Subject: Robot welding cells for the utilities' pipe depots

Dear design office,

We buy by tender for a group of district heating and water utilities. Their depots weld flanges onto steel pipes of about 120 mm, by hand, and welders are hard to find. We need a floor-mounted six-axis arc welding robot with its torch, wire supply, power source and torch cleaner: 150 cells a year.

The arm must carry 6 kg, torch included, with its centre up to 100 mm ahead of the tool flange and 50 mm off its axis. The wrist's centre must reach 1,300 mm from the upright axis. The three main axes must turn at 180 degrees a second or more, the wrist's axes at 380. The wire's tip must return to the seam within 0.3 mm. We weld at up to 400 A with 1.2 mm wire. The wire contract changes hands every year, so any 5 kg D200 spool to ISO 544 must fit.

The depots are cramped and full of clamps. Nothing loose may hang between elbow and torch, and a torch that hits a clamp must stop the arm and survive. The power source, with any cooling, may be 300 mm wide and 800 mm high. The cell may weigh 250 kg without its controller.

The floor plates exist: four M16 on a 276 mm square and two 12 mm dowels 330 mm apart on its diagonal. Tools fit a 62 mm spigot, 5 mm high, with eight M4 on 56 mm and a 4 mm pin. The controller is a separate lot. It gives 200 V servo power, 30 A peak on three outputs and 5 A on three, 24 V, and 5 V for encoders. Depots have 400 V three-phase at 25 A, and air at 6 bar.

Depot staff must be able to re-zero every axis without measuring equipment, and to release one brake at a time.

You are machine builders with a small fitting shop, so patterns and moulds must suit short runs.

Regards,
Joint Procurement Office

## Design

## What the stretched arm asks of each axis

The worst static case is the arm held out level. With estimated masses, the shoulder carries lower arm 20 kg × 0.31 m, elbow 20 × 0.70, feeder and leads 8 × 0.47, forearm 11 × 0.98, wrist 3 × 1.39 and load 6 × 1.57. That is 48 kg·m, or about 475 N·m. About the waist the same masses make some 60 kg·m², so 230°/s (4 rad/s) in 0.2 s takes 1,200 N·m.

Links of 614 mm and √(685² + 175²) = 707 mm, with the shoulder 125 mm forward, reach 1,446 mm.

## Where cables, feeder and cooler go

| Choice | Taken | Rejected, and why |
|---|---|---|
| Torch cable | through roll drive, wrist and flange | outside the forearm: a loop long enough for ±210° of twist hangs among the clamps |
| Wire feeder | behind the elbow | on the floor: it saves 37 N·m at the shoulder, but pushes the wire through the conduit and the torch cable |
| Waist motor | beside the axis, through gears | on the axis: it blocks the way of the 34 mm harness |
| Lower arm | on one side of the turret | straddling it: needs a second bearing in line at both joints |
| Cooler | under the power source | beside it: two 180 mm cases make 360 mm, over the 300 allowed |

## Six drives from four motor types

Waist, shoulder and elbow share one type of 1.5 kW motor. Its 14 N·m peak at 0.5 N·m/A takes 28 A of the controller's 30. Torque is motor × ratio × 0.8, capped by the gearing.

| Axis | Ratio | Needs, N·m | Rated / peak, N·m | Speed, °/s | Motor, rpm |
|---|---|---|---|---|---|
| Waist | 141 | 1,200 peak | 490 / 1,225 | 230 | 5,400 |
| Shoulder | 153 | 475 | 587 / 1,550 | 200 | 5,100 |
| Elbow | 153 | about 130 | 587 / 1,550 | 230 | 5,865 |
| Roll | 83 | 17 | 42 / 126 | 430 | 5,970 |
| Bend | 88 | 17 | 22 / 56 | 430 | 6,310 |
| Twist | 51 | 3 | 6 / 12 | 630 | 5,355 |

Cycloidal reducers with their own main bearings carry the first three joints, so the one-sided arm needs no others. The roll drive is a hollow strain-wave unit with a 50 mm way through it. The bend and twist motors lie crosswise in the forearm and drive by toothed belts, which leaves the wrist's middle open. Bending also turns the twist train, and the controller must compensate.

## Play at the wire's tip

The wire's tip stands 40 mm off the twist axis. The spur pair, the mitre pair and the gearhead leave 0.0017 rad, so 0.07 mm. To get there the spur gears are lapped together and the mitre gears shimmed. The waist's spur gears have 0.12 mm of play at 68 mm radius, ahead of a 32.5:1 reducer. At 1.94 m that is 0.1 mm.

## 400 A beside a robot

The wire is live over its whole length. The wire drive therefore stands on 12 mm of phenolic, and its live fittings sit on their own brackets, clear of the case. A phenolic adapter parts torch and flange.

In the neck, three copper tubes lie one in another. Core and conductor give 15.7 + 14.9 = 30.6 mm², or 13 A/mm². Water runs out and back between them. A PEEK tube and two PEEK bushes keep the stainless jacket dead.

A sprung collision sensor carries neck and cable coupling together. It trips at 5 N·m, about 20 N at the nozzle's end 255 mm away, and gives way by 10°.

## Any maker's spool

The standard allows widths of 52 to 55 mm and bores of 50.5 to 53. The spool turns on a 50 mm spindle. A sprung cup with a felt ring slides to meet its flange. On the narrowest spool its spring gives back 3 of its 11 mm and presses about a quarter less; a lock nut sets it again. A 203 mm spool hanging on the widest bore still clears the cover by 1.4 mm.

## Pieces at 150 a year

| Pieces | Material | Process, and what it asks |
|---|---|---|
| Base, turret | ductile iron | sand cast, milled; 1 to 1.5° draft, 3 mm stock |
| Lower arm, elbow housing, fork, wrist body | aluminium A356 | sand cast, milled; the arm is cored for the harness |
| Motor shields and housings | aluminium 6061 | shields milled; housings sawn to length and machined |
| Motor shaft, cross shaft, tool flange | 42CrMo4 | turned; motor shaft and flange ground at their seats |
| Spur gears, side shaft | 16MnCr5 | turned, hobbed, case-hardened |
| Brackets, trays, panels | S235, DC01, 5052, one in copper | laser, bent; clinch nuts for most threads |
| Posts | S235 | sawn square tube, welded to their feet |
| Feeder case, masks, spool cover | PC-ABS V0 | moulded, 3 mm walls, 1° draft; side holes drilled afterwards to keep moulds simple |
| Coolant tank | HDPE | rotationally moulded |
| Handle, reamer hood, chip tray | PA12 | powder printed, no tool |
| Torch neck | stainless 304, copper, brass | turned and bent |

Reducers, servo motors, motor kits, bearings, belts, inverter, pump, valves and the cleaner's air units are bought. So are the sling and the parts of the hand box; both are loose kit and not in the model.

## A harness that twists and swings

The harness twists inside a 44 mm guide tube at the waist. It hangs in a loose bight at shoulder and elbow, with a clamp on each side of each joint. Between them it runs inside the lower arm. The weld cable and the hose package, 22 and 28 mm thick, run outside it in two clamped sleeves.

## Building and depot service

Motors, elbow, wrist, torch and feeder are built aside and screwed on. The neck's tubes are nested straight and bent as one; bushes, plug and tip holder follow. Belt motors sit on slotted plates, which slide in to take the belt and out to tension it.

At zero, a 4 mm pin drops into two holes at waist and bend; a blade drops into two notches at the other axes. Each brake has its own fuse and return lead, so the controller can release it alone. Hand switches in the controller would be dead when they are needed, for its stop button cuts the brakes' 24 V. So a hand box with a 24 V battery comes with the cell. With the controller switched off, it takes the place of the controller's plug at the second harness socket, which feeds all six brakes. A selector picks one brake, and a button releases it only while held down.

## Check against the brief

| Target | Verdict |
|---|---|
| 6 kg load | met on rated torque; tightest at bend (17 of 22 N·m) and shoulder (475 of 587), with estimated masses; on these the waist's 0.2 s takes 1,200 of 1,225 N·m peak, so its ramp has to be set again once they are weighed; the torch cable's stiffness in the wrist comes on top at the bend: to be tested |
| Reach 1,300 mm | met: 1,446 |
| 180 and 380°/s | met: 200 and 430 at the slowest axes |
| Return within 0.3 mm | to be tested; the gears at twist and waist add up to 0.17, and the reducers' own play comes on top: 1 arcmin, usual for cycloidal units, would be 0.56 mm at 1.94 m. If their makers state more than the 0.13 mm left, the waist needs a closer reducer, or the seam must be approached from one side |
| 400 A, 1.2 mm wire | sized for it; neck temperature to be tested |
| D200 spools | met: 52 to 55 mm wide, bores of 50.5 to 53, up to 203 across |
| Nothing loose, elbow to torch | met at rest: the sleeved torch cable arches 20 to 30 mm above the forearm; its rise at full bend is to be tested |
| Torch crash | trip rated at 5 N·m; missed at full speed: stopping the waist in 0.2 s carries the stretched tip 0.4 rad × 1.94 m = 0.78 m, and 10° gives only 44 mm at the nozzle sideways and, with the push 63 mm beside the sensor's ball, 63 × 0.17 = 11 mm end-on. Among the clamps the controller must therefore hold the tip to 150 mm/s; its lot has yet to be asked for this, and until then the miss stays open. The sensor trips at 1°, which leaves 9.9 of the 11 mm; braking at the waist's 20 rad/s² takes 0.15² / (2 × 38.8) = 0.3 mm, so sensor and controller have 9.6 / 150 = 64 ms to react. In and out, it must move the torch along its wire: seen from the ball, the nozzle's end lies atan(35 / 255) = 8° off the neck's axis and the wire points 22° off it, so a push 14° off the wire's line goes through the ball and trips nothing. The low speed costs cycle time: 1.3 s for each 200 mm in or out; stopping distance and end-on trip to be tested |
| Power source 300 × 800 mm | met: about 260 × 680 |
| 250 kg | 208 estimated (arm 150, torch and feeder 8, power source 33, spool stand 10, cleaner 7); the castings may add 15; to be weighed |
| Floor plates, tool pattern | met: four 18 mm holes on 276 mm square, 12 mm dowels 330 apart; spigot 62 × 5, eight M4 on 56, 4 mm pin |
| Servo supply, 24 V, air | met at the main motors: 28 A of 30; brakes and valves take 24 V, the main encoders 5 V; not shown for the wrist's three motors, whose makers must confirm a peak within 5 A; the cleaner's cylinders and air motor are rated for 6 bar |
| 400 V, 25 A | the inverter's 16 kVA / (√3 × 400 V) = 23 A fits; 400 A at 34 V is 13.6 kW, so efficiency × power factor must reach 0.85: to be tested. That leaves 1.9 A; whether the controller has a supply of its own is to be asked of the buyer |
| Re-zeroing, single brakes | re-zeroing met; the bend's pin goes in with the far belt cover off. Single brakes met with the hand box, also with the stop button pressed. The arm must be slung before shoulder or elbow is released, for its weight pulls it down. A round sling for 1 t comes with the cell; it goes under the forearm at the wrist motors, 0.96 m from the shoulder with the arm stretched, and bears 475 / 0.96 = 495 N there. With the lower arm leaning back or the forearm hanging, it has too little lever on the shoulder there: as modelled, the elbow is 614 × sin 37° = 370 mm back and the wrist motors 350 mm ahead of it. Before the shoulder is released, the sling then goes under the elbow, where it bears at most 475 / 0.614 = 774 N with the lower arm level. It hangs from the depot's hoist or fork truck; a depot without either needs a workshop crane |
| 150 a year, short-run tooling | the processes above are chosen for it, but it isn't shown: the moulds have to be costed over 150 a year |

Trade-offs I accept:

- With the feeder fitted, the elbow's upward swing ends at 80° instead of 150°.
- The wire conduit is cut to 1.9 m for work in front of the arm and at the cleaner. The full range would take about 2.4 m. Low work in front can be too far as well: with the wrist 1,230 mm out and 345 mm high, straight away from the spool stand, the conduit's ends are 1.99 m apart. The controller must end the arm's moves before the conduit is taut, or they tear it off the live wire. This is missed so far: the limits have to be worked out for waist, shoulder and elbow together, as a limit on the waist alone won't do.
- The flange's liner leaves 42 mm. That passes this 30 mm cable and its 39 mm coupling, but no 45 mm cable.
- The roll motor has almost no speed in reserve.
- A crash into the waist's hard stop bends its pin, which is then renewed.

Open points, not in the model below yet; they hold up its release:

- the arm's limits with the 1.9 m conduit
- the controller's 150 mm/s among the clamps
- the reducers' play and the wrist motors' peak current

design.py (build123d, millimetres) builds the pieces and their assembly, and ends with product, the parts list, where each made piece names the folder of its shop programs. Its other words: bodies: what moves as one, the first standing still; joins: how the copies of a body hold; joints: a tree, each at 0 in the pose drawn; holds_by: the pair that keeps a setting, or hand, or load; couples: gears, screws, belts and cables; springs: their two ends; cables: drawn only; order: each copy with the way it comes from, and how far; show: about six seconds of the product at work; stands: false if it is held, hung or bolted down; mounted: what a wall, door or bench holds; yearly: how many are made in a year; spec: the ratings, loads, sizes and flows of such a product; turn: leaves its place by turning; drives: what moves each axis; tools: tool points with their payload; unit: two parts of one bought reducer or screw. Part 1 of 9:

FILE: design.py
import math
from bisect import bisect
from functools import cache
from itertools import accumulate
from typing import NamedTuple

from build123d import *


class Screws(NamedTuple):
    """A set of like screws. Each place is the face under a head, its z pointing out of the work; grip is what the screw passes before its thread."""
    d: float
    length: float
    grip: float
    places: list


def up(x=0, y=0, z=0):
    return Pos(x, y, z)


def down(x=0, y=0, z=0):
    return Pos(x, y, z) * Rot(180, 0, 0)


def near(x=0, y=0, z=0):
    """A place that looks along -y; its own x and y lie along x and z."""
    return Pos(x, y, z) * Rot(90, 0, 0)


def far(x=0, y=0, z=0):
    return Pos(x, y, z) * Rot(-90, 0, 0)


def ahead(x=0, y=0, z=0):
    """A place that looks along +x; its own x and y lie along y and z."""
    return Pos(x, y, z) * Plane.YZ.location


def behind(x=0, y=0, z=0):
    return ahead(x, y, z) * Rot(0, 180, 0)


def leaning(height, along=0, way=1):
    """From the foot of a moulded wall to a place on it; the wall rises along the place's y, or against it."""
    return Rot(-way * MOULD_DRAFT, 0, 0) * Pos(along, way * height)


def circle_of(place, diameter, count, start=0):
    """Places evenly spaced on a bolt circle."""
    return [place * Pos(*polar(diameter / 2, start + 360 * k / count)) for k in range(count)]


def corners_of(place, width, depth):
    return [place * Pos(i * width / 2, j * depth / 2) for i in (-1, 1) for j in (-1, 1)]


def within(frame, screws):
    """The same screws, seen from a piece that stands at frame."""
    return screws._replace(places=[frame.inverse() * at for at in screws.places])


def carried(frame, screws):
    return screws._replace(places=[frame * at for at in screws.places])


# ---------------------------------------------------------------- Axes and pose
SHOULDER_HEIGHT, SHOULDER_OFFSET = 450, 125
ARM_LENGTH, ROLL_HEIGHT, FORK_LENGTH, FLANGE_REACH = 614, 175, 685, 150
WAIST_ANGLE, ARM_LEAN, FORK_RISE, WRIST_DROP = 55, 37, 2, 50

FOOT = Rot(0, 0, -WAIST_ANGLE)
TURRET = Pos(0, 0, 0)
ARM = Pos(SHOULDER_OFFSET, 0, SHOULDER_HEIGHT) * Rot(0, -ARM_LEAN, 0)
ELBOW = ARM * Pos(0, 0, ARM_LENGTH) * Rot(0, ARM_LEAN - FORK_RISE, 0)
FORK = ELBOW * Pos(0, 0, ROLL_HEIGHT)
WRIST = FORK * Pos(FORK_LENGTH, 0, 0) * Rot(0, WRIST_DROP, 0)

# ---------------------------------------------------------------- Shop sizes
PITCH = {2.5: 0.45, 3: 0.5, 4: 0.7, 5: 0.8, 6: 1, 8: 1.25, 10: 1.5, 12: 1.75}
CLEARANCE = {2.5: 2.9, 3: 3.4, 3.5: 4, 4: 4.5, 5: 5.5, 6: 6.6, 8: 9, 10: 11}
HEAD = {2.5: 4.5, 3: 5.5, 3.5: 6.6, 4: 7, 5: 8.5, 6: 10, 8: 13, 10: 16}  # ISO 4762
COUNTERBORE = {3: 6.5, 3.5: 8, 4: 8, 5: 10, 6: 11, 8: 15, 10: 18}
BUTTON = {3: (5.7, 1.65), 4: (7.6, 2.2), 5: (9.5, 2.75), 6: (10.5, 3.3), 8: (14, 4.4)}  # ISO 7380
BEARINGS = {"6204": (20, 47, 14), "6203": (17, 40, 12), "6200": (10, 30, 9), "6000": (10, 26, 8), "608": (8, 22, 7), "6805": (25, 37, 7)}
CLINCH, INSERT = {4: (5.4, 7.9, 2), 6: (8.7, 11, 4)}, (4, 6)  # a clinch nut's shank, body and height; a brass insert M3
EARTH_STUD, LUG_T, LUG_REACH = (5, 16), 1, 14
DRAFT, STOCK = 1.5, 3  # of the castings
MOULD_DRAFT, SHUT_OFF, SHELL = 1, 4, 3  # of the plastic covers; an edge leans more where the mould's halves shut on each other
LEAN = math.tan(math.radians(MOULD_DRAFT))
LEAD_IN, SMALL_LEAD_IN = 0.5, 0.3
PILOT_PLAY = 0.04  # comes off every spigot
SEAT_FIT, PLASTIC_FIT = 0.01, 0.08  # a bearing's seat is N7; a plastic or thin bush is larger than its hole
PIN_FIT, RUBBER_FIT = 0.03, 0.97  # a hole that alone keeps its pin is this much smaller; a rubber sleeve's bore, as a share of its seat
SEATS = {name: outside - SEAT_FIT for name, (_, outside, _) in BEARINGS.items()}
SLIDING_SEATS = {name: outside + SEAT_FIT for name, (_, outside, _) in BEARINGS.items()}  # H7, for the bearing that floats
RUNNING = 0.1  # between the parts of a bought unit
FITTING_D, FITTING_PITCH, FITTING_HOLE, LOCK_NUT = 16, 1.5, 16.5, (20, 4)  # panel fittings, M16 x 1.5
LARGE_FITTING, LARGE_HOLE, LARGE_NUT_T = (25, 30), 25.5, 5  # and M25 x 1.5, with its hexagon
MAINS_CABLE_D, WELD_CABLE_D, WELD_BAR_D = 15, 22, 14  # H07RN-F 4 x 4 mm2; H01N2-D 95 mm2; bare copper, 150 mm2
ZERO_PIN, NOTCH = 4, (2.5, 2)  # each axis is mastered from link to link: at its zero a pin drops into two holes, or a blade into two notches of this width and depth

# ---------------------------------------------------------------- Main servo motor, axes 1 to 3: z = 0 on its mounting face
MOTOR_SIDE, MOTOR_CORNER, MOTOR_LENGTH = 100, 55, 186
MOTOR_PILOT, MOTOR_PILOT_HEIGHT, MOTOR_BOLT_SQUARE = 70, 4, 86
FRONT_SHIELD, HOUSING_END, REAR_SHIELD_END, REGISTER = 12, 104, 118, 3
SHRINK_FIT, STATOR_FIT = 0.04, 0.08
STATOR_PIN, STATOR_PIN_SEAT = (4, 8), ahead(MOTOR_SIDE / 2, 0, 58)  # stands in a groove of the stack, and holds it when the housing is hot
STATOR_D, STATOR_BORE, ROTOR_D, ROTOR_SEAT, STACK = 88, 52, 50.6, 24, (30, 86)
FRONT_BEARING_Z, REAR_BEARING_Z = 1, HOUSING_END - REGISTER
PRELOAD_SPRING = (33, 39.5, 2)  # behind the rear bearing, which floats; as fitted
BRAKE_D, BRAKE_END, BRAKE_SEAT, BRAKE_FLAT = 82, 150, 15, 6.5
ENCODER_D, ENCODER_END, ENCODER_SEAT = 44, 170, 8
SHAFT_END_D, SHAFT_SHOULDER, SHAFT_TIP = 16, -5, -36
KEY_WIDTH, KEY_LENGTH, KEY_Z, KEY_DEPTH, KEYWAY_TOP = 5, 22, -20, 3, 10.3  # DIN 6885
MOTOR_SOCKET = ahead(MOTOR_SIDE / 2, 0, REAR_SHIELD_END) * leaning(49)
MOTOR_PLUG = MOTOR_SOCKET * up(z=14)
MOTOR_SCREWS = Screws(6, 25, FRONT_SHIELD, corners_of(up(z=FRONT_SHIELD), MOTOR_BOLT_SQUARE, MOTOR_BOLT_SQUARE))
FRONT_TIES = Screws(4, 16, 7, circle_of(down(z=FRONT_SHIELD - 7), 99, 4, 45))
REAR_TIES = Screws(4, 18, 9, circle_of(up(z=HOUSING_END + 9), 99, 4, 52))
CAP_SCREW_ANGLE = 38
CAP_SCREWS = Screws(4, 12, SHELL, circle_of(up(z=REAR_SHIELD_END + SHELL), 99, 4, CAP_SCREW_ANGLE))
BRAKE_SCREWS = Screws(4, 40, BRAKE_END - REAR_SHIELD_END, circle_of(up(z=BRAKE_END), 73, 3, 60))
ENCODER_SCREWS = Screws(3, 8, 3, circle_of(up(z=BRAKE_END + 3), 52, 2, 90))
ENCODER_SET_SCREW = ahead(ENCODER_SEAT / 2 + 3, 0, BRAKE_END + 5)
LEAD_HOLE_X, LEAD_HOLE_D, MOTOR_SEAL, MOTOR_O_RING = 36, 9, (20, 30, 4), (73, 2)
BRAKE_CHORD, MOTOR_EARTH = 33, up(40, -19, REAR_SHIELD_END) * Rot(0, 0, 180)  # the earth lug lies on a bare spot beside the brake
EARTH_SCREW = Screws(5, 8, LUG_T, [MOTOR_EARTH * up(z=LUG_T)])

# ---------------------------------------------------------------- Base
BASE_DRUM = [(0, 0), (139, 0), (134, 126, 7), (124, 129, 2), (123, 163, 2), (116, 163, 2), (114, 118, 5), (89, 118, 2), (86, 124, 2), (0, 124)]
BASE_ROOM = [(0, -1), (129, -1), (124, 98, 10), (0, 98)]
TAIL_ROOF = 86
LOBE_PLAN = [(100, -56), (190, -43, 8), (229, -9, 6), (229, 9, 6), (190, 43, 8), (100, 56)]
LOBE_SIDE = [(90, -5), (240, -5), (240, 43), (200, 46, 10), (152, 70, 10), (90, 72)]
LOBE_FLOOR, ANCHOR_SQUARE, ANCHOR_HOLE, ANCHOR_SEAT = 34, 276, 18, 32  # for four M16 floor anchors
ANCHORS = corners_of(up(z=LOBE_FLOOR - 1), ANCHOR_SQUARE, ANCHOR_SQUARE)
DRAINS = circle_of(up(z=118), 204, 8, 22.5)  # from the gutter round the reducer
TAIL_END, TAIL_HEIGHT = -298, 98
TAIL_PLAN = [(-60, -92), (-60, 92), (-272, 80, 8), (TAIL_END, 66, 8), (TAIL_END, -66, 8), (-272, -80, 8)]
TAIL_WINDOW = (100, 64, TAIL_HEIGHT / 2)  # width, height and middle of the connector opening
PLATE_FACE, PLATE_T, PLATE_SIZE = TAIL_END + 3, 4, (124, 94)
PLATE_SCREWS = Screws(4, 12, PLATE_T, corners_of(behind(PLATE_FACE - PLATE_T, 0, TAIL_WINDOW[2]), 112, 84))
STOP_RADIUS, STOP_TOP, STOP_PIN, STOP_BUSH = 140, 164, (20, 45), (28, 18)  # the waist's hard stop: a pin let into the turret, in a buffer; a crash bends it, and it is renewed
STOP_LUG, BASE_ZERO = (40, 18), up(-STOP_RADIUS, -4, STOP_TOP)
BASE_DOWELS, BASE_DOWEL = [down(*polar(165, angle)) for angle in (45, 225)], (12, 16)  # locate the base on its plate
PLATE_OUTSIDE = behind(PLATE_FACE - PLATE_T, 0, TAIL_WINDOW[2])
# Two rectangular connector housings of size 10B, for axes 1 to 3 and 4 to 6. They stand 13 apart, with their levers outward
HARNESS_SOCKETS, HARNESS_FLANGE, HARNESS_CUTOUT, HARNESS_DEPTH = [PLATE_OUTSIDE * Rot(0, 0, turn) * up(28) for turn in (180, 0)], (43, 93), (35, 60), 18
SOCKET_SCREWS = Screws(4, 8, 4.5, corners_of(up(z=4.5), 32, 83))
BASE_EARTH = PLATE_OUTSIDE * down(0, -24)
BASE_BOARD_SIZE, BOARD_T, SPACER = (100, 64), 1.6, 8
SHELF_Z, SHELF_SIZE, SHELF_T, SHELF_NECK = 74, (128, 72), 3, (22, 18)  # the board comes out on it, with the connector plate; its neck passes between the sockets
BASE_BOARD = down(PLATE_FACE + 75, 0, SHELF_Z - SPACER)
BOARD_SCREWS = Screws(3, 6, BOARD_T, corners_of(up(z=BOARD_T), BASE_BOARD_SIZE[0] - 10, BASE_BOARD_SIZE[1] - 10))
SPACER_STUDS = Screws(3, 5, 0, [BASE_BOARD * at * up(z=-BOARD_T - SPACER) for at in BOARD_SCREWS.places])
TAIL_SLANT = math.atan2(TAIL_PLAN[1][1] - TAIL_PLAN[2][1], TAIL_PLAN[1][0] - TAIL_PLAN[2][0])
TAIL_WALL = far(*TAIL_PLAN[2][:2]) * Rot(0, -math.degrees(TAIL_SLANT), 0) * Rot(DRAFT, 0, 0)  # the foot of the tail's far wall
BASE_FITTINGS, TAIL_DRILLED = [TAIL_WALL * up(19, -z) for z in (58, 24)], 22  # user cable and gas, screwed into that wall
BATTERY_BOX = TAIL_WALL * up(64, -TAIL_HEIGHT / 2) * Rot(0, 0, 90)
BATTERY_SIZE, BATTERY_HOLE, BATTERY_SCREWS = (70, 44, 36), 6, Screws(4, 10, 4, [up(x, 0, 4) for x in (-40, 40)])

# ---------------------------------------------------------------- Waist drive
CARRIER_Z, CARRIER_D, WAIST_FLANGE_Z, WAIST_FLANGE_D, WAIST_CASE_D, WAIST_CASE_TOP = 120, 150, 150, 222, 182, 212
DECK_UNDER, TURRET_FOOT, WAIST_MOTOR_Z, TURRET_DECK = 101, 170, 272, 258
WAIST_REDUCTION, WAIST_MODULE, WHEEL_TEETH, PINION_TEETH = 32.5, 1.5, 91, 21
WAIST_CENTRES = WAIST_MODULE * (WHEEL_TEETH + PINION_TEETH) / 2
WAIST_MOTOR_BEARING, WAIST_MOTOR_TURN = 145, -15  # degrees round the turret from its front, and about its own axis
ROTOR_TURN = Rot(0, 0, WAIST_MOTOR_BEARING - WAIST_MOTOR_TURN + 180)  # a tooth of the pinion points at the centre wheel
WHEEL_Z, WHEEL_WIDTH, WHEEL_BORE, WAIST_SLEEVE_D, SLEEVE_BORE = 234, 18, 60, 84, 54
GUIDE_D, GUIDE_BORE, GUIDE_SEAL = 50, 44, (50, 62, 7)
WAIST_MOTOR = up(*polar(WAIST_CENTRES, WAIST_MOTOR_BEARING), WAIST_MOTOR_Z) * Rot(0, 0, WAIST_MOTOR_TURN)
CARRIER_SCREWS = Screws(10, 35, CARRIER_Z - DECK_UNDER, circle_of(down(z=DECK_UNDER), 120, 8, 22.5))
WAIST_CASE_SCREWS = Screws(8, 35, TURRET_FOOT - WAIST_FLANGE_Z, circle_of(down(z=WAIST_FLANGE_Z), 204, 12, 15))
WHEEL = Rot(0, 0, WAIST_MOTOR_BEARING + 180 / WHEEL_TEETH)
WHEEL_SCREWS = Screws(5, 20, 12, circle_of(up(z=WHEEL_Z + 12), 73, 6))
WAIST_RATIO, BACKLASH = WAIST_REDUCTION * WHEEL_TEETH / PINION_TEETH, 0.06
PINION_SCREW = Screws(6, 12, 4, [down(z=SHAFT_TIP - 4)])
WAIST_O_RING, JOINT_O_RING, OUTPUT_O_RING, CARRIER_O_RING, GUIDE_O_RING, O_RING_GROOVE = (185, 2), (152, 2), (92, 2), (80, 2), (46.5, 2), 1.6
GUIDE_GROOVE = (GUIDE_D - 2 * O_RING_GROOVE, DECK_UNDER + 5, DECK_UNDER + 8)
STOP_SEAT, STOP_DEPTH, STOP_BOSS, TURRET_ZERO = down(STOP_RADIUS, 0, TURRET_FOOT), 26, (36, 36), BASE_ZERO * down(z=TURRET_FOOT - STOP_TOP)
WAIST_PLUGS = Screws(8, 8, 0, [up(x, y, WAIST_MOTOR_Z + STOCK) for x, y in ((-20, 108), (-100, -16))])  # grease inlet and outlet
GUIDE_SCREWS = Screws(4, 12, 4, circle_of(down(z=DECK_UNDER - 4), 66, 3))

# ---------------------------------------------------------------- Shoulder and elbow drives: z = 0 on the face of the housing
JOINT_FACE, JOINT_MOTOR_FACE = -52, 5  # along y
JOINT_RATIO = 153
CASE_D, CASE_FLANGE, CASE_PILOT, CASE_PILOT_DEPTH, OUTPUT_D, OUTPUT_FACE = 183, 18, 150, 22, 132, 40
GREASE_ROOM = (100, 42)
MOTOR_SPOT_FACE = 146
HUB_FACE, HUB_RECESS = 75, (84, 2)  # the lower arm's outer face, and the dish inside its ring of screws
CASE_SCREWS = Screws(8, 35, CASE_FLANGE, circle_of(up(z=CASE_FLANGE), 167, 12, 15))
OUTPUT_SCREWS = Screws(8, 40, 27, circle_of(up(z=OUTPUT_FACE + 27), 114, 15, 6))
SHOULDER_SEAT, ELBOW_SEAT = near(SHOULDER_OFFSET, JOINT_FACE, SHOULDER_HEIGHT), near(0, JOINT_FACE, 0)
SHOULDER_MOTOR = far(SHOULDER_OFFSET, JOINT_MOTOR_FACE, SHOULDER_HEIGHT) * Rot(0, 0, 90)
ELBOW_MOTOR = far(0, JOINT_MOTOR_FACE, 0)
ARM_SEATS = [near(0, JOINT_FACE, z) for z in (0, ARM_LENGTH)]
GREASE_PLUGS = Screws(8, 8, 0, [seat * up(0, 0, HUB_FACE - HUB_RECESS[1]) for seat in ARM_SEATS])  # outlets
GREASE_INLET, INLET_DEPTH = Screws(8, 8, 0, [up(0, 60)]), JOINT_MOTOR_FACE - JOINT_FACE - CASE_PILOT_DEPTH  # beside the motor, into the room behind the reducer
JOINT_ZEROS, BOSS_NOTCH, HUB_NOTCH = (Rot(0, 0, 0), Rot(0, 0, 180)), (89, 103), (91, 104)  # shoulder and elbow

# ---------------------------------------------------------------- Turret
TURRET_DRUM = [(0, TURRET_FOOT), (147, TURRET_FOOT), (147, 192, 3), (135, 210, 6), (135, 326, 6), (116, 338, 4), (116, 376, 3), (0, 381)]
SHELF_SIDE = [(-153, 312, 6), (20, 312, 6), (20, 342, 6), (-153, 342, 6)]
SHELF_PLAN = [(-160, -130, 36), (30, -130), (30, 135), (-160, 135, 32)]
TUB_SIDE = [(-153, 286, 14), (-137, 279, 6), (-134, 256, 6), (-10, 250, 5), (-10, 330, 5), (-153, 330, 5)]  # under the waist motor
TUB_BOWL = [(0, 246), (132, 246), (158, 262, 20), (164, 278, 10), (206, 292, 18), (206, 400), (0, 400)]
TUB_EAR, TUB_EAR_Y = [(-153, 320, 5), (-10, 320, 5), (-10, 374, 10), (-153, 374, 26)], 124  # the tub's far wall rises beside the motor
WEB_SIDE = [(-102, 360, 3), (-102, 382, 3), (8, 514, 6), (8, 528, 4), (66, 528, 4), (200, 384, 4), (128, 246, 4), (60, 246, 4)]
WEB_POCKET = [(-66, 386, 4), (30, 386, 4), (30, 500, 4)]
WEB_BOSSES = [(-2, 412, 21), (132, 318, 15)]
CABLE_BOX = [(-58, 236, 10), (-36, 222, 20), (100, 229, 8), (100, 284, 8), (22, 324, 12), (-58, 324, 10)]
CABLE_BOX_ROOM = [(-45, 243, 6), (-33, 236, 8), (87, 242, 4), (87, 275, 4), (19, 311, 6), (-45, 311, 6)]
CABLE_BOX_FACE, SHOULDER_BOSS_R = -184, 101
SKIRT_LUGS = [(-104, -44), (56, 104)]  # from and to, along x
SKIRT_BLOCK, BOX_LUGS = [(-149, 186, 2), (-120, 186, 2), (-120, 236, 2), (-149, 236, 3)], [(46, 314), (68, 303)]  # behind the drum; the middles of two on the cable box
STOP_BOSS_SIDE = [(128, TURRET_FOOT - STOCK), (STOP_RADIUS + 16, TURRET_FOOT - STOCK), (STOP_RADIUS + 16, TURRET_FOOT + STOP_BOSS[1], 8), (128, TURRET_FOOT + STOP_BOSS[1] + 6)]
ARM_SWEEP, ARM_SWEEP_FACE = [(42, 412), (169, 140), (300, 140), (300, 412)], -62  # lets the lower arm swing down to 155 degrees
GEAR_ROOM = [(0, TURRET_FOOT - 1), (87, TURRET_FOOT - 1), (87, 196, 4), (125, 204, 8), (125, TURRET_DECK, 4), (0, TURRET_DECK)]
CABLE_ROOM = [(0, WAIST_MOTOR_Z + 3), (125, WAIST_MOTOR_Z + 3, 6), (125, 316, 6), (106, 328, 4), (105, 365, 6), (0, 369)]
MOTOR_WELL = [(-136, -6, 10), (-104, -30, 10), (20, -30, 10), (20, 14, 4), (44, 14, 6), (44, 124, 10), (-143, 124, 20), (-143, 20, 20)]
WELL_FOOT, WELL_STEP = [(-104, -30, 10), (20, -30, 10), (20, 14, 4), (44, 14, 6), (44, 124, 10), (-106, 124, 16), (-126, 88, 10), (-126, 44, 20), (-134, 8, 10)], 302  # it narrows round the motor's flange
WELL_TOP, WELL_DRAINS = 535, [up(-120, 86, WAIST_MOTOR_Z + STOCK), up(-135, 75, WELL_STEP), up(-132, 106, WELL_STEP)]
DRAIN_DEPTH, EYE_DEPTH = 46, 32
SHELF_EYES = [up(x, y, SHELF_SIDE[2][1]) for x, y in ((-142, -66), (-104, -116))]  # for cable ties

# ---------------------------------------------------------------- Lower arm: rows along it, from its back to its front and from its inner to its outer face
ARM_PARTING = 84
ARM_ROWS = [(20, -62, 80, 66, 124, (5, 4), ARM_PARTING), (80, -60, 86, 66, 125, (5, 4), ARM_PARTING), (150, -54, 88, 66, 125, (5, 4), ARM_PARTING),
            (250, -45, 84, 66, 125, (5, 4), ARM_PARTING), (390, -34, 78, 66, 125, (5, 4), ARM_PARTING), (455, -33, 76, 66, 125, (5, 4), ARM_PARTING),
            (520, -50, 76, 66, 125, (5, 4), ARM_PARTING), (600, -68, 70, 66, 124, (5, 4), ARM_PARTING)]
ARM_WALL, ARM_HOLLOW = 8, (120, 480)
HUB_DISH = [(HUB_RECESS[0] / 2 + 2, HUB_FACE), (HUB_RECESS[0] / 2, HUB_FACE - HUB_RECESS[1]), (0, HUB_FACE - HUB_RECESS[1])]
SHOULDER_HUB = [(0, 17), (101, 17), (102, 32), (101, 40, 4), (92, 46, 4), (90, HUB_FACE, 7), *HUB_DISH]
ELBOW_HUB = [(0, 17), (97, 17), (98, 32), (97, 36, 2), (81, 42, 5), (79, HUB_FACE, 7), *HUB_DISH]
HUB_STEPS = [(208, 20), (186, 28), (152, 35)]  # diameter and height of the room round the reducer
HUB_ZEROS = [seat * turn * down(z=HUB_STEPS[0][1]) for seat, turn in zip(ARM_SEATS, JOINT_ZEROS)]
ARM_POCKET = [(-22, 492, 8), (52, 492, 8), (56, 560, 8), (-40, 560, 8)]
ARM_WINDOWS, ARM_WINDOW = [(18, 175), (22, 425)], (44, 64)  # where the harness goes in and out
WINDOW_FACE, WINDOW_COVER, COVER_T = -65, (64, 92), 2
WINDOW_SCREWS = Screws(4, 8, COVER_T, [up(0, y, COVER_T) for y in (-39, 39)])
GROMMET_NECK, HOSE_CLIP = (30, 10), (0.7, 9)  # a hose clip squeezes the neck of each window's grommet onto the harness: diameter and length; its band
SLEEVE_X, CLAMP_Z, SLEEVE_D, SLEEVE_BORE_D, CLAMP_FACE = (-4, 56), (100, 468), 40, 34, -128
CLAMP_T, CLAMP_WIDTH = 1.5, 14
CLAMPS = [near(sum(SLEEVE_X) / 2, CLAMP_FACE, z) for z in CLAMP_Z]
CLAMP_PAD, SLEEVE_LENGTH = (84, 24), CLAMP_Z[1] - CLAMP_Z[0] + CLAMP_WIDTH
SLEEVES = [up(x, CLAMP_FACE - SLEEVE_D / 2, CLAMP_Z[0] - CLAMP_WIDTH / 2) for x in SLEEVE_X]
CLAMP_SCREWS = Screws(6, 10, CLAMP_T, [at * up(z=CLAMP_T) for at in CLAMPS])
WINDOW_SEATS, GROMMET = [far(x, WINDOW_FACE, z) for x, z in ARM_WINDOWS], (25, 40)

# ---------------------------------------------------------------- Elbow housing and roll drive
ELBOW_BOSS_R, HEAD_BACK, HEAD_FRONT, TAIL_SEAT, TAIL_WIDTH = 96, 72, 148, 30, 72
ELBOW_NECK = [(20, -66, 4), (148, -26, 34), (148, 110, 4), (82, 110, 4), (40, 60, 4)]
NECK_POCKET = [(104, -20, 8), (138, -12, 8), (138, 82, 8), (78, 82, 8), (104, 30, 20)]
ELBOW_TAIL = [(-174, TAIL_SEAT + STOCK, 3), (-174, 18, 3), (-66, -36, 3), (-66, TAIL_SEAT + STOCK, 3)]
HEAD_SECTION = [(-78, 86, 6), (112, 86, 14), (112, 164, 16), (78, 182, 8), (77, 253, 66), (-77, 253, 66)]
HEAD_SIDE = [(86, 90, 4), (HEAD_FRONT, 90, 4), (HEAD_FRONT, 226, 20), (134, 258, 10), (HEAD_BACK - 4, 258, 4), (HEAD_BACK - 4, 110, 3)]
HEAD_BULGE = [(-40, 75, 3), (-40, 238, 3), (-112, 203, 5), (-112, 78, 5)]
BULGE_PLAN = [(HEAD_BACK + 3, -40), (HEAD_BACK + 4, -76, 4), (92, -112.5, 4), (141, -112.5, 4), (144, -40)]
BULGE_SLANT = math.degrees(math.atan2(BULGE_PLAN[2][0] - BULGE_PLAN[1][0], BULGE_PLAN[1][1] - BULGE_PLAN[2][1]))
CHAMBER_GLANDS, GLAND_TAPPED = [up(*BULGE_PLAN[1][:2], z) * Rot(0, 0, BULGE_SLANT) * behind(0, -19) for z in (146, 178)], 13  # into the cable chamber, for the user's own leads
BELT_ROOM = [(-64, 124, 10), (30, 124, 10), (46, 114, 10), (100, 114, 12), (100, 158, 12), (65, 176, 6), (64, 240, 58), (-64, 240, 58)]
ROLL_COVER = [(-77, 110, 6), (111, 110, 6), (111, 163, 16), (77, 181, 8), (76, 252, 65), (-76, 252, 65)]
BELT_ROOM_END, ROLL_COVER_T = 95, 6
ROLL_SEAT_X, ROLL_CASE_D, ROLL_PILOT, ROLL_OUTPUT_D, ROLL_FACE_X = 124, 140, 114, 100, 154
ROLL_REDUCTION, ROLL_SLEEVE, ROLL_BORE, ROLL_TUBE_D = 50, (56, 62), 50, 54
ROLL_SEAT, ROLL_BACK = ahead(ROLL_SEAT_X, 0, ROLL_HEIGHT), HEAD_BACK - ROLL_COVER_T
ROLL_CENTRES, ROLL_MOTOR_BEARING, ROLL_BELT_X = 79.5, -25, 79
ROLL_SLIDE = (4, 1)  # the motor's plate slides this far in, to take the belt, and out, to tension it
ROLL_PLATE = [(18, 108, 3), (116, 108, 4), (116, 162, 10), (82, 182, 6), (82, 199, 3), (62, 199, 3), (38, 175, 6), (38, 138, 6), (18, 124, 3)]
ROLL_COVER_GAP = [(17, 100), (120, 100), (120, 200), (61.5, 200, 3), (37, 175.5, 6), (37, 138.5, 6), (17, 124.5, 3)]
ROLL_MOTOR = ahead(ROLL_BACK, 0, ROLL_HEIGHT) * Pos(*polar(ROLL_CENTRES, ROLL_MOTOR_BEARING))
ROLL_MOTOR_LENGTH, ROLL_SHAFT, ROLL_REACH, LEAD_OUTLET = 116, 14, polar(-ROLL_CENTRES, ROLL_MOTOR_BEARING), 78
ROLL_PLUG = ROLL_MOTOR * ahead(30, 0, -LEAD_OUTLET) * Rot(0, 0, -90)
ROLL_CASE_SCREWS = Screws(5, 25, 14, circle_of(ROLL_SEAT * up(z=14), 128, 8, 22.5))
ROLL_COVER_SCREWS = Screws(4, 16, ROLL_COVER_T, [behind(ROLL_BACK, y, z) for y, z in ((-20, 116), (-71, 182), (-44, 234), (44, 234))])
ROLL_WASHER = (4.3, 9, 0.8)
ROLL_PLATE_SCREWS = Screws(4, 16, ROLL_COVER_T + ROLL_WASHER[2], [behind(ROLL_BACK - ROLL_WASHER[2], y, z) for y, z in ((26, 116), (107, 118), (107, 154), (70, 192))])
ROLL_MOTOR_SCREWS = Screws(4, 12, 7, circle_of(down(z=-7), 70, 4, 45))
MANIFOLD, MANIFOLD_SIZE = behind(ROLL_BACK, -52, 136), (38, 40, 48)  # joins the hose package to the feeder's leads
MANIFOLD_SCREWS = Screws(4, 12, 6, [up(x, y, 6) for x, y in ((0, 27), (-26, 0))])
FORK_SCREWS, FORK_RECESS = Screws(6, 30, 18, circle_of(ahead(ROLL_FACE_X + 18), 66, 8, 22.5)), (78, 8)
FORK_SEAT = ahead(ROLL_FACE_X + FORK_SCREWS.grip)
HEAD_NOTCH, FORK_NOTCH = (ahead(HEAD_FRONT - 1.2, 0, ROLL_HEIGHT), 69, 84), (49, 56)

# ---------------------------------------------------------------- Forearm fork and wrist drives
FORK_ROOT, FORK_HEIGHT, FORK_TIP_HEIGHT, CAP_D = 166, 124, 84, 92
NEAR_FACE, NEAR_FLOOR, NEAR_INSIDE, FAR_INSIDE, FAR_FLOOR, FAR_FACE = -77, -46, -38, 66, 74, 102
FORK_SIDE = [(FORK_ROOT, -FORK_HEIGHT / 2, 10), (272, -FORK_HEIGHT / 2, 400), (FORK_LENGTH, -FORK_TIP_HEIGHT / 2 + 2, 2), (FORK_LENGTH, FORK_TIP_HEIGHT / 2 - 2, 2), (272, FORK_HEIGHT / 2, 400), (FORK_ROOT, FORK_HEIGHT / 2, 10)]
FAR_DROP, FAR_ROOM, FAR_CAP_TURN = 8, (73, 5), 15  # the far prong lies lower, like its motor; the room round the trunnion and its drop; the cap's screws clear the belt
FAR_SIDE = [FORK_SIDE[0], FORK_SIDE[1], (FORK_LENGTH, FORK_SIDE[2][1] - 4, 2), (FORK_LENGTH, FORK_SIDE[3][1] - FAR_DROP, 2), (286, FORK_HEIGHT / 2 - FAR_DROP - 1, 100), (236, FORK_HEIGHT / 2, 100), FORK_SIDE[5]]
FORK_PLAN = [(FORK_ROOT, -52, 8), (188, -84, 20), (760, -84), (760, FAR_FACE + 7), (188, FAR_FACE + 7, 20), (FORK_ROOT, 77, 8)]
FORK_WEB_FRONT, BELT_COVER_T, BELT_COVER_BACK = 178, 3, 190
MOTOR_BOX = [(282, -70, 2), (426, -70, 2), (426, 6, 10), (282, 2, 10)]
BEND_MOTOR_AT, TWIST_MOTOR_AT = (385, -23), (322, -28)
WRIST_SLIDE, WRIST_PLUG_HOLE = (5, 2), 20  # each motor slides this far in, to take its belt over the pulleys' flanges, and out, to tension it; its plug goes in last
SLIDE_SPAN, SLIDE_MIDDLE = sum(WRIST_SLIDE), (WRIST_SLIDE[0] - WRIST_SLIDE[1]) / 2
MOTOR_TUNNEL, TWIST_OUTLET = (42 + SLIDE_SPAN, 43), 100  # the twist motor's plug stands beside the torch cable's way
BEND_MOTOR_LENGTH, TWIST_MOTOR_LENGTH = 100, 136
BEND_REACH, TWIST_REACH = (FORK_LENGTH - BEND_MOTOR_AT[0], -BEND_MOTOR_AT[1]), (FORK_LENGTH - TWIST_MOTOR_AT[0], TWIST_MOTOR_AT[1])
BELT_POCKET = [(202, -30, 9), (278, -30, 9), (278, -55, 9), (630, -36, 9), (650, -22, 9), (700, -22, 9), (700, 22, 9), (650, 22, 9), (630, 36, 9), (278, 55, 9), (278, 30, 9), (202, 30, 9)]
FAR_POCKET = [*BELT_POCKET[:8], *[(x, z - FAR_DROP, r) for x, z, r in BELT_POCKET[8:10]], (278, 30, 5), BELT_POCKET[-1]]
COVER_BOLTS, CAP_T = [(x, z) for x in (222, 272) for z in (-43, 43)], 3
NEAR_COVER_SCREWS = Screws(5, 14, BELT_COVER_T, [near(x, NEAR_FACE - BELT_COVER_T, z) for x, z in COVER_BOLTS])
FAR_COVER_SCREWS = Screws(5, 14, BELT_COVER_T, [far(x, FAR_FACE + BELT_COVER_T, z) for x, z in COVER_BOLTS])
NEAR_CAP, FAR_CAP = near(FORK_LENGTH, NEAR_FACE - BELT_COVER_T), far(FORK_LENGTH, FAR_FACE + BELT_COVER_T, -FAR_DROP) * Rot(0, 0, FAR_CAP_TURN)
CAP_RING, COUNTERSINK = Screws(3, 12, BELT_COVER_T + CAP_T, circle_of(up(z=CAP_T), 83, 4, 45)), 6.7
BEND_MOTOR, TWIST_MOTOR = near(BEND_MOTOR_AT[0], NEAR_FLOOR, BEND_MOTOR_AT[1]), far(TWIST_MOTOR_AT[0], FAR_FLOOR, TWIST_MOTOR_AT[1])
MOTOR_PLATE, MOTOR_PLATE_T, SMALL_PILOT = (80, 42), 4, 30
MOTOR_PLATE_SCREWS = Screws(4, 12, MOTOR_PLATE_T, [up(SLIDE_MIDDLE + x, 0, MOTOR_PLATE_T) for x in (-30.5, 30.5)])
SMALL_MOTOR_SCREWS = Screws(4, 10, MOTOR_PLATE_T, circle_of(up(z=MOTOR_PLATE_T), 46, 2, 45))
BEND_SEAT, BEND_REDUCTION = near(FORK_LENGTH, NEAR_FLOOR), 80
BEND_CASE_D, BEND_PILOT, BEND_OUTPUT_D, BEND_FLANGE, BEND_BELT_Z = 74, 60, 52, 11, 16
BEND_CASE_SCREWS = Screws(3, 18, BEND_FLANGE, circle_of(BEND_SEAT * up(z=BEND_FLANGE), 67, 8, 22.5))
BELT_PITCH, BELT_WIDTH, BELT_T, PITCH_LINE = 3, 9, 1.3, 0.38  # HTD 3M
ROLL_PULLEYS, BEND_PULLEYS, TWIST_PULLEYS, TWIST_GEARHEAD = (48, 80), (30, 33), (30, 36), 10
TRUNNION_SEAT, TRUNNION_PILOT, TWIST_BELT_Z = far(FORK_LENGTH, FAR_FLOOR), 38, BEND_BELT_Z
TRUNNION_SCREWS = Screws(4, 12, 4, circle_of(TRUNNION_SEAT * up(z=4), 52, 4, 45))
BEND_ZERO = far(0, FAR_FLOOR) * up(*polar(34.5, 60))  # in the wrist, and at the same place from its axis in the fork

# ---------------------------------------------------------------- Wrist and tool flange
WRIST_NEAR, WRIST_FAR, WRIST_JOINT, WRIST_OCTAGON, WRIST_SLOT = -36, 64, 124, 118, 52
WRIST_ROWS = [(-42, -34, 60, -39, 39, 4, 0), (20, -34, 60, -39, 39, 4, 0), (70, -34, 60, -43, 43, 3.2, 0), (116, -34, 58, -44, 44, 3, 0)]
WRIST_END_R, WRIST_RING = 37, 68
WRIST_LUG, WRIST_LUG_TOP = (16, 10, 4, 108, -18), 56  # behind the top of the octagon
WRIST_SCREWS = Screws(4, 25, 17, circle_of(near(0, WRIST_NEAR - 17), 42, 6))
WRIST_PILOT, MITRE_ROOM = 24, (32, 29)
TWIST_MODULE, FLANGE_TEETH, SIDE_TEETH, MITRE_TEETH, MITRE_BACK = 0.8, 85, 20, 20, 20
SIDE_SHAFT_Y = TWIST_MODULE * (FLANGE_TEETH + SIDE_TEETH) / 2
GEAR_FLOOR, FLANGE_GEAR_X, FLANGE_BEARING_X, FLANGE_BEARING, HOUSING_FRONT = 106, 109, 122, (60, 76, 8), 140
SIDE_REAR_BEARING_X, FLANGE_SEAL, LINER_SEAL = 22, (65, 75, 5), (45, 52, 4)  # the gear room is sealed at both ends
BEARING_NIP = 0.2
LINER_FIT = 0.02  # the liner is ground this much larger than the flange's ground bore, which swells the bearing's seat by 0.006
HOUSING_BACK, FLANGE_BACK = WRIST_JOINT + BEARING_NIP, FLANGE_BEARING_X + BEARING_NIP
TWIST_BACKLASH, MITRE_BACKLASH = 0.016, 0.01  # off each gear. The spur pair is lapped together after hardening, and the mitre pair is set by its shim
WRIST_PLUG = Screws(8, 8, 0, [up(49, 0, HOUSING_FRONT)])  # for grease
CLIP, CLIP_X = (8, 16, 1), GEAR_FLOOR - BEARINGS["6000"][2]  # DIN 6799, for the mitre gears' thrust
CLIP_GROOVE = (CLIP[0], CLIP_X - CLIP[2] - 0.05, CLIP_X)
HOUSING_SCREWS = Screws(5, 18, 10, circle_of(up(z=WRIST_JOINT + 10), 102, 4, 45))
RETAINER_SCREWS = Screws(4, 6, 0, [ahead(GEAR_FLOOR, SIDE_SHAFT_Y, z) for z in (-16, 16)])
GEAR_ROOM_D, PINION_ROOM = 72, (27, 44)
SIDE_BORES = (22.5, GEAR_FLOOR - SIDE_REAR_BEARING_X - BEARINGS["608"][2] - 1), (21.75, GEAR_FLOOR - 4), (SLIDING_SEATS["608"], GEAR_FLOOR - SIDE_REAR_BEARING_X + 1)  # relieved, drilled, and bored for the rear bearing
FLANGE_GEAR_SCREWS = Screws(2.5, 18, FLANGE_BACK - FLANGE_GEAR_X, circle_of(down(z=FLANGE_GEAR_X), 55, 8, 22.5))
FLANGE_SPIGOT, FLANGE_SPIGOT_HEIGHT, FLANGE_COLLAR, TOOL_CIRCLE = 62, 5, 80, 56  # hollow tool flange: 8 x M4 on 56, pin 4 at 22.5 degrees
TOOL_SCREWS = Screws(4, 12, 6, circle_of(up(z=FLANGE_REACH + 6), TOOL_CIRCLE, 8))
TOOL_PIN = up(*polar(TOOL_CIRCLE / 2, 22.5), FLANGE_REACH)
HOUSING_NOTCH, COLLAR_NOTCH = (up(z=HOUSING_FRONT) * Rot(0, 0, 90), 42, 61), (up(z=FLANGE_REACH - FLANGE_SPIGOT_HEIGHT) * Rot(0, 0, 90), 36, 42)
TOOL = WRIST * ahead()
SIDE_SHAFT = ahead(0, SIDE_SHAFT_Y) * Rot(0, 0, 180 / SIDE_TEETH)
SMALL_SHAFT, SMALL_FLAT, MITRE_PIN, MITRE_PIN_Z, SHIM = 8, 3.5, (3, 16), 16, (8, 11, 0.5)
ROLL_RATIO = ROLL_REDUCTION * ROLL_PULLEYS[1] / ROLL_PULLEYS[0]
BEND_RATIO = BEND_REDUCTION * BEND_PULLEYS[1] / BEND_PULLEYS[0]
TWIST_RATIO = TWIST_GEARHEAD * TWIST_PULLEYS[1] / TWIST_PULLEYS[0] * FLANGE_TEETH / SIDE_TEETH

# ---------------------------------------------------------------- The harness is clamped on both sides of waist, shoulder, elbow and roll
# A clip's place is the face under its screw; the bundle lies on its +x and runs along its y
WAIST_BUNDLE, ARM_BUNDLE, MAIN_LEAD_D, WRIST_LEAD_D, USER_LEAD_D, GAS_HOSE_D = 34, GROMMET[0], 9, 7, 7, 8
CLIP_BAND, CLIP_REACH, LARGE_CLIP, SMALL_CLIP = 2, 10, (15, 6), (9, 4)  # DIN 3016: band with its lining; from the bundle's side to the screw; width and screw
STANDOFF, SHORT_STANDOFF, LONG_STANDOFF = (13, 8, 12), 55, 80  # across flats, stud and thread
BASE_STANDOFF = Screws(6, STANDOFF[1], 0, [Rot(0, 0, -45) * down(66, 0, DECK_UNDER)])
TURRET_STANDOFF = Screws(6, STANDOFF[1], 0, [up(-4, 98, WAIST_MOTOR_Z + STOCK)])
ELBOW_STANDOFF = Screws(6, STANDOFF[1], 0, [far(82, JOINT_MOTOR_FACE + STOCK, -22)])
CLIP_BRACKET, CLIP_BRACKET_T, CLIP_BRACKET_SIZE = up(WAIST_BUNDLE / 2 + CLIP_BAND, 37, WAIST_MOTOR_Z + STOCK), 3, (24, 38, 40)  # over the guide tube: its foot, width and height
CLIP_BRACKET_SCREWS = Screws(5, 10, CLIP_BRACKET_T, [CLIP_BRACKET * up(16, y, CLIP_BRACKET_T) for y in (-10, 10)])
BASE_CLIP, TURRET_CLIP = BASE_STANDOFF.places[0] * up(z=SHORT_STANDOFF), behind(CLIP_BRACKET.position.X, WAIST_BUNDLE / 2 + CLIP_REACH, 304)
SHOULDER_CLIP, ELBOW_CLIP = TURRET_STANDOFF.places[0] * up(z=LONG_STANDOFF), ELBOW_STANDOFF.places[0] * up(z=SHORT_STANDOFF)
PRONG_CLIPS = [near(266, FAR_INSIDE, -5) * Rot(0, 0, 90), far(266, NEAR_INSIDE, -5) * Rot(0, 0, -90)]  # for the leads of the bend and the twist motor
CLIP_SCREWS = Screws(LARGE_CLIP[1], 10, CLIP_BAND, [at * up(z=CLIP_BAND) for at in (BASE_CLIP, TURRET_CLIP, SHOULDER_CLIP, ELBOW_CLIP)])
TURRET_CLIP_SCREW = CLIP_SCREWS._replace(places=CLIP_SCREWS.places[1:2])
PRONG_CLIP_SCREWS = Screws(SMALL_CLIP[1], 8, CLIP_BAND, [at * up(z=CLIP_BAND) for at in PRONG_CLIPS])

# ---------------------------------------------------------------- Torch: z runs from the wrist's centre
ADAPTER_END, ADAPTER_TOP, ADAPTER_SPIGOT, MOUNT_D, MOUNT_END, SENSOR_D, SENSOR_END = 156, 172, 70, 80, 212, 62, 238
MOUNT_SCREW_Z, MOUNT_GROOVE = 165, (68, 6)  # the set screws stand in a groove of the adapter
MOUNT_SCREW_TURN = -22.5  # they bear on the solid webs between the adapter's counterbores, and are tightened to 1 N m
MOUNT_SET_SCREWS = [Rot(0, 0, MOUNT_SCREW_TURN + angle) * ahead(MOUNT_GROOVE[0] / 2, 0, MOUNT_SCREW_Z) for angle in (0, 90, 180, 270)]
# The sensor's core is a ball that springs hold on its seat. It carries the neck and the cable's coupling, and all three give way together in a crash
SENSOR_BALL, CORE_Z, CORE_D, CRASH_ANGLE, CRASH_ROOM = (24, 226), (210, 240), 39, 10, (44.6, 47)  # the ball's radius and middle; the bores of the housing's rear and of the mount

SENSOR_CIRCLE, COUPLING_CIRCLE, COUPLING_FLANGE, COUPLING_D, COUPLING_START, COUPLING_END = 54, 33, 4, 26, 184, 237
SENSOR_LEAD, SENSOR_LEAD_HOLE = up(SENSOR_CIRCLE / 2, 0, MOUNT_END), 3.5
SENSOR_SCREWS = Screws(4, 16, 8, circle_of(down(z=MOUNT_END - 8), SENSOR_CIRCLE, 4, 45))
COUPLING_SCREWS = Screws(3, 10, COUPLING_FLANGE, circle_of(down(z=CORE_Z[0] - COUPLING_FLANGE), COUPLING_CIRCLE, 3, 60))
NECK_SEAT, FOOT_PILOT, FOOT_FLANGE, FOOT_END = 254, (18, 12), (28, 8), 285  # the neck stands on the sensor's nose; diameters and lengths
HOLDER_THREAD, HOLDER_START, HOLDER_END, HOLDER_FLATS = (30, 1.5, 11), 243, 280, (27, 12)  # the union nut; diameter, pitch and length of its thread
TORCH_PIN, TORCH_PINS = (3, 8), [up(*polar(r, angle), z) for r, angle, z in ((37.5, 45, ADAPTER_END), (SENSOR_CIRCLE / 2, 90, MOUNT_END), (11.5, 90, NECK_SEAT))]  # clock mount, sensor and neck
NECK_D, NECK_WALL, NECK_START, NECK_CORNER, NECK_ANGLE, NECK_RADIUS, NECK_TAIL, SOLDER_GAP = 12, 0.5, 268, 394, 22, 50, 26, 0.1
NECK_BUSH, NECK_COLLAR = (10, 14, 15), (20, 1, 17)  # insulates the live parts at each end of the neck; its collar at the nozzle, and in the sensor
# Three copper tubes lie in the neck, one in another. The core leads wire and gas; the coolant runs out round it and back outside the baffle; core and conductor carry the current, on 30 mm2.
# Each is its diameter, its wall, where it starts in the plug, and how far it goes past the neck's corner
CORE_TUBE, BAFFLE_TUBE, CONDUCTOR_TUBE = (6, 1, 210.5, 42), (8, 0.5, 222, 35), (NECK_BUSH[0], 0.5, 235, 41)
LINER_D, GAS_BORE, PLUG_D, PLUG_Z = 3.2, CORE_TUBE[0] - 2 * CORE_TUBE[1], 15, (200, 241)
PLUG_O_RING, PLUG_GROOVE, PLUG_GROOVES = (12.5, 1.5), (12.6, 2), (214.5, 224, 233.5)  # they part the coolant's two ports from each other, from the contacts and from the gas
PORT_D, COOLANT_X, PLUG_PORTS = 3.5, 10.2, [ahead(PLUG_D / 2, 0, 219), behind(-PLUG_D / 2, 0, 229)]  # out and back
PORT_RELIEF = (0.3, 4, 6)  # a ramped groove keeps the O-rings off the edge of each port in the coupling: depth, floor and width
TIP = up(z=NECK_CORNER) * Rot(NECK_ANGLE, 0, 0)  # z = 0 at the neck's corner
NECK_SLEEVE_START, NECK_SLEEVE_D, TIP_HOLDER_END, NOZZLE_START, NOZZLE_END, NOZZLE_THREAD = 18, 16, 66, 42, 94, (10, 1, 10)
TOOL_POINT = TIP * up(z=NOZZLE_END + 12)
# The torch cable rises over the wrist motors and arches into the wrist in a corrugated sleeve: its crest, the arch's ends, the straight rise and the ribs' pitch
HUMP, HUMP_RADIUS, HUMP_ARC, HUMP_RISE, HUMP_PITCH = near(520, 0, 51), 420, (-7, 16.5), 178, 6.3
HUMP_LENGTH = HUMP_RADIUS * math.radians(HUMP_ARC[1] - HUMP_ARC[0])
TORCH_CABLE_D = 30


# ---------------------------------------------------------------- Wire feeder: the wire runs along x through its origin
FEEDER = Pos(-205, 0, 162) * Rot(0, -3, 0)  # on the elbow housing
FEEDER_REAR, FEEDER_FRONT, FEEDER_NEAR, FEEDER_FAR, FEEDER_FLOOR, FLOOR_T = -136, 118, -56, 92, -56, 2
FEEDER_PLAN = [(FEEDER_REAR, -40, 4), (-100, FEEDER_NEAR, 6), (84, FEEDER_NEAR, 6), (FEEDER_FRONT, -40, 4), (FEEDER_FRONT, 76, 4), (84, FEEDER_FAR, 6), (-100, FEEDER_FAR, 6), (FEEDER_REAR, 76, 4)]
FEEDER_TOP = [(-140, 16, 64, 16), (-100, 0, 72, 18), (-66, 0, 96, 26), (56, 0, 96, 26), (84, 0, 76, 18), (122, 16, 68, 16)]  # x, waist, height and bevel of its roof
PRINT_PLAY, PILOT = 0.3, 2.7  # round printed pieces; the pilot hole of a 3.5 tapping screw
DOOR_X, DOOR_SILL, DOOR_BACK, DOOR_PLAY = (-87, 69), -33, 17, 0.5  # the opening at its sill; it widens upward
DOOR = Rot(45, 0, 0)  # the door leaves its mould between its front and its roof
DOOR_LAND = up(*(DOOR.inverse() * up(0, FEEDER_NEAR + (DOOR_SILL + DOOR_PLAY - FEEDER_FLOOR) * LEAN + 1.4, DOOR_SILL + DOOR_PLAY)).position)  # its lower edge is broken along that way
DOOR_AXIS, KNUCKLE_R, HINGE_X, KNUCKLE_WIDTH, HINGE_PLAY, HINGE_PIN = (31, FEEDER_TOP[2][2] + 4.5), 4, (-44, 34), 3.4, 0.3, (3, 10)  # two hinges on the roof
HINGE_PINS = [ahead(x + side * HINGE_PIN[1] / 2, *DOOR_AXIS) * Rot(0, turn, 0) for x, side, turn in zip(HINGE_X, (-1, 1), (180, 0))]
DOOR_LATCH, LATCH_THREAD, LATCH_NUT, LATCH_REACH = near(0, FEEDER_NEAR, FEEDER_FLOOR) * leaning(DOOR_SILL + 10 - FEEDER_FLOOR), (10, 1), (13, 2.5), 14.5  # a quarter turn swings its cam behind the sill
DOOR_SWING, LATCH_TURN = 183, 90  # the open door lies on the roof
KEYPADS = [near(x, -48, FEEDER_FLOOR) * Rot(0, math.degrees(math.atan2(16, run)) - 180 * (run < 0), 0) * leaning(70) for x, run in ((-118, -36), (101, 34))]
KEYPAD_HOLE = 5  # for its tail
FEEDER_SIDE_SCREWS = Screws(4, 8, SHELL, [wall * leaning(11, x, way) for wall, way in ((near(0, FEEDER_NEAR, FEEDER_FLOOR), 1), (far(0, FEEDER_FAR, FEEDER_FLOOR), -1)) for x in (-56, 66)])
REAR_FITTINGS = [behind(FEEDER_REAR, y, FEEDER_FLOOR) * leaning(z - FEEDER_FLOOR) for y, z in ((0, 38), (44, 20), (44, -20))]  # gas, user cable, control
SENSOR_SOCKET = ahead(FEEDER_FRONT, 20, FEEDER_FLOOR) * leaning(34 - FEEDER_FLOOR)
# The wire drive is live. It stands on an insulator, and two brackets on it carry the wire's inlet, the torch connector and the weld socket, clear of the case
INSULATOR_SIZE, INSULATOR_T, LIVE_HOLE, FITTING_FLATS = (164, 76), 12, 25, 14.5
DRIVE_FOOT = FEEDER_FLOOR + FLOOR_T + INSULATOR_T
END_BRACKET_T, END_BRACKET_TOP, END_BRACKET_ROOT, INLET_X, OUTLET_X = 4, 14, 58, FEEDER_REAR + 5, FEEDER_FRONT - 5
WIRE_INLET, TORCH_CONNECTOR, WELD_INLET = behind(INLET_X), ahead(OUTLET_X), ahead(OUTLET_X, -21, -28)
LIVE_FITTINGS = [WIRE_INLET, TORCH_CONNECTOR, WELD_INLET]
DRIVE_FACE, DRIVE_T, DRIVE_HALF, DRIVE_TOP, GUIDE_BLOCK = 17, 8, 76, 44, (56, 76, -10, 5)
WIRE_GUIDE, WIRE_GUIDES = (6, 40), [behind(-GUIDE_BLOCK[1]), ahead(GUIDE_BLOCK[1])]  # diameter and length
END_BRACKET_SCREWS = [Screws(6, 16, DRIVE_T, [near(side * 67, DRIVE_FACE, z) for z in (-17, -33)]) for side in (-1, 1)]
FEEDER_BOARD, FEEDER_BOARD_SIZE = far(0, DRIVE_FACE + DRIVE_T + SPACER, 25), (110, 38)
FEEDER_BOARD_SCREWS = Screws(3, 6, BOARD_T, corners_of(up(z=BOARD_T), FEEDER_BOARD_SIZE[0] - 10, FEEDER_BOARD_SIZE[1] - 10))
FEEDER_SPACERS = Screws(3, 5, 0, [FEEDER_BOARD * at * up(z=-BOARD_T - SPACER) for at in FEEDER_BOARD_SCREWS.places])
FEED_ROLL_D, FEED_ROLL_WIDTH, FEED_ROLL_X, WIRE_D = 30, 12, 23, 1.2
GROOVE_ANGLE, WIRE_PROUD = 40, 0.2  # the wire stands out of the feed roll's vee, so that the pressure roll bears on it alone
FEED_MOTORS, FEED_MOTOR_SIZE = [near(side * FEED_ROLL_X, DRIVE_FACE + DRIVE_T, -FEED_ROLL_D / 2) for side in (-1, 1)], (36, 60)
FEED_MOTOR_SCREWS = Screws(3, 12, DRIVE_T, circle_of(up(z=DRIVE_T), 26, 2, 90))
FEED_ROLL_Z, FEED_HUB = DRIVE_FACE + DRIVE_T - FEED_ROLL_WIDTH / 2, 6
# Each pressure handle is an eye bolt with a sprung cup, which bears on the forked tail of its lever. With the cup lifted, the handle swings out through the door, and the lever swings up to its stop pin
LEVER_Y, LEVER_T, PIVOT_Z, PIVOT_D, LEVER_BOSS, LEVER_LAP = 12, 9, 33, 6, 7, 12
STUD_FOOT, STUD_Y, STUD_LEAN, EYE_BOLT, EYE = (61, 18), 9.5, 22, (4, 60), (10, 5, 4.1)  # the eye's diameter, width and bore
EAR, EAR_GAP, EYE_PIN = (9, 13), 5.2, (4, 16)  # the ears that carry the eye: length and height
LEVER_STOP, LEVER_STOP_PIN = near(0, DRIVE_FACE, PIVOT_Z + 14), (4, 18)
LEVER_SWING, HANDLE_SWINGS, CUP_LIFT = 64.3, (111.5, 88.9), 3
LEVERS = [near(0, LEVER_Y, PIVOT_Z)] * 2
STUDS = [Rot(0, 0, turn) * up(STUD_FOOT[0], side * STUD_Y, STUD_FOOT[1]) * Rot(0, -STUD_LEAN, 0) for side, turn in ((-1, 180), (1, 0))]  # z runs up the bolt, x outward
EYE_PINS = [at * ahead(EYE_PIN[1] / 2) for at in STUDS]
LEVER_TAIL, TAIL_FRONT, FORK_SLOT = (9, 16), 3, 5.2  # along the bolt; the tail's front face and its slot
THRUST_CUP, SPRING_LENGTH, SPRING_D, SPRING_WIRE, KNOB, KNOB_SKIRT = (14, 24, 10, 2), 25, 9.5, 1.2, (24, 30), 6  # the cup's diameter, length, bore and floor
SPRING_FOOT = LEVER_TAIL[1] + THRUST_CUP[3]
PRESSURE_ROLLS = [near(side * FEED_ROLL_X, LEVER_Y - LEVER_T / 2, FEED_ROLL_D / 2 + WIRE_PROUD) for side in (-1, 1)]
PIVOT = near(0, DRIVE_FACE, PIVOT_Z)
BRACKET_T, BRACKET_HALF, CRADLE_X, CRADLE_DEPTH = 3, 52, (-78, 112), 34
BRACKET_SIDE = [(-273, 20), (-100, 20), (-100, 96, 6), (-190, 96, 6), (-200, 62, 6), (-273, 62, 6)]
CRADLE_SCREWS = Screws(6, 10, BRACKET_T, [face(x, side * (BRACKET_HALF + BRACKET_T), -81) for face, side in ((near, -1), (far, 1)) for x in (26, 90)])
DRIVE_SCREWS = Screws(5, 16, 5, [down(x, DRIVE_FACE + DRIVE_T / 2, DRIVE_FOOT - 5) for x in (-48, 0, 48)])  # their heads lie deep in the insulator
INSULATOR_SCREWS = Screws(5, 25, BRACKET_T + FLOOR_T + INSULATOR_T, corners_of(down(0, DRIVE_FACE + 1, FEEDER_FLOOR - BRACKET_T), 100, 44))

# ---------------------------------------------------------------- Power source on its cooler and plinth; its front looks along -y
WELDER = Pos(-769, -1177) * Rot(0, 0, -36)
PLINTH_TOP, PLINTH_HALF, PLINTH_T, LEG_LEAN, LEG_HALF, LEG_RETURN = 86, (104, 186), 3, 13, 124, 18
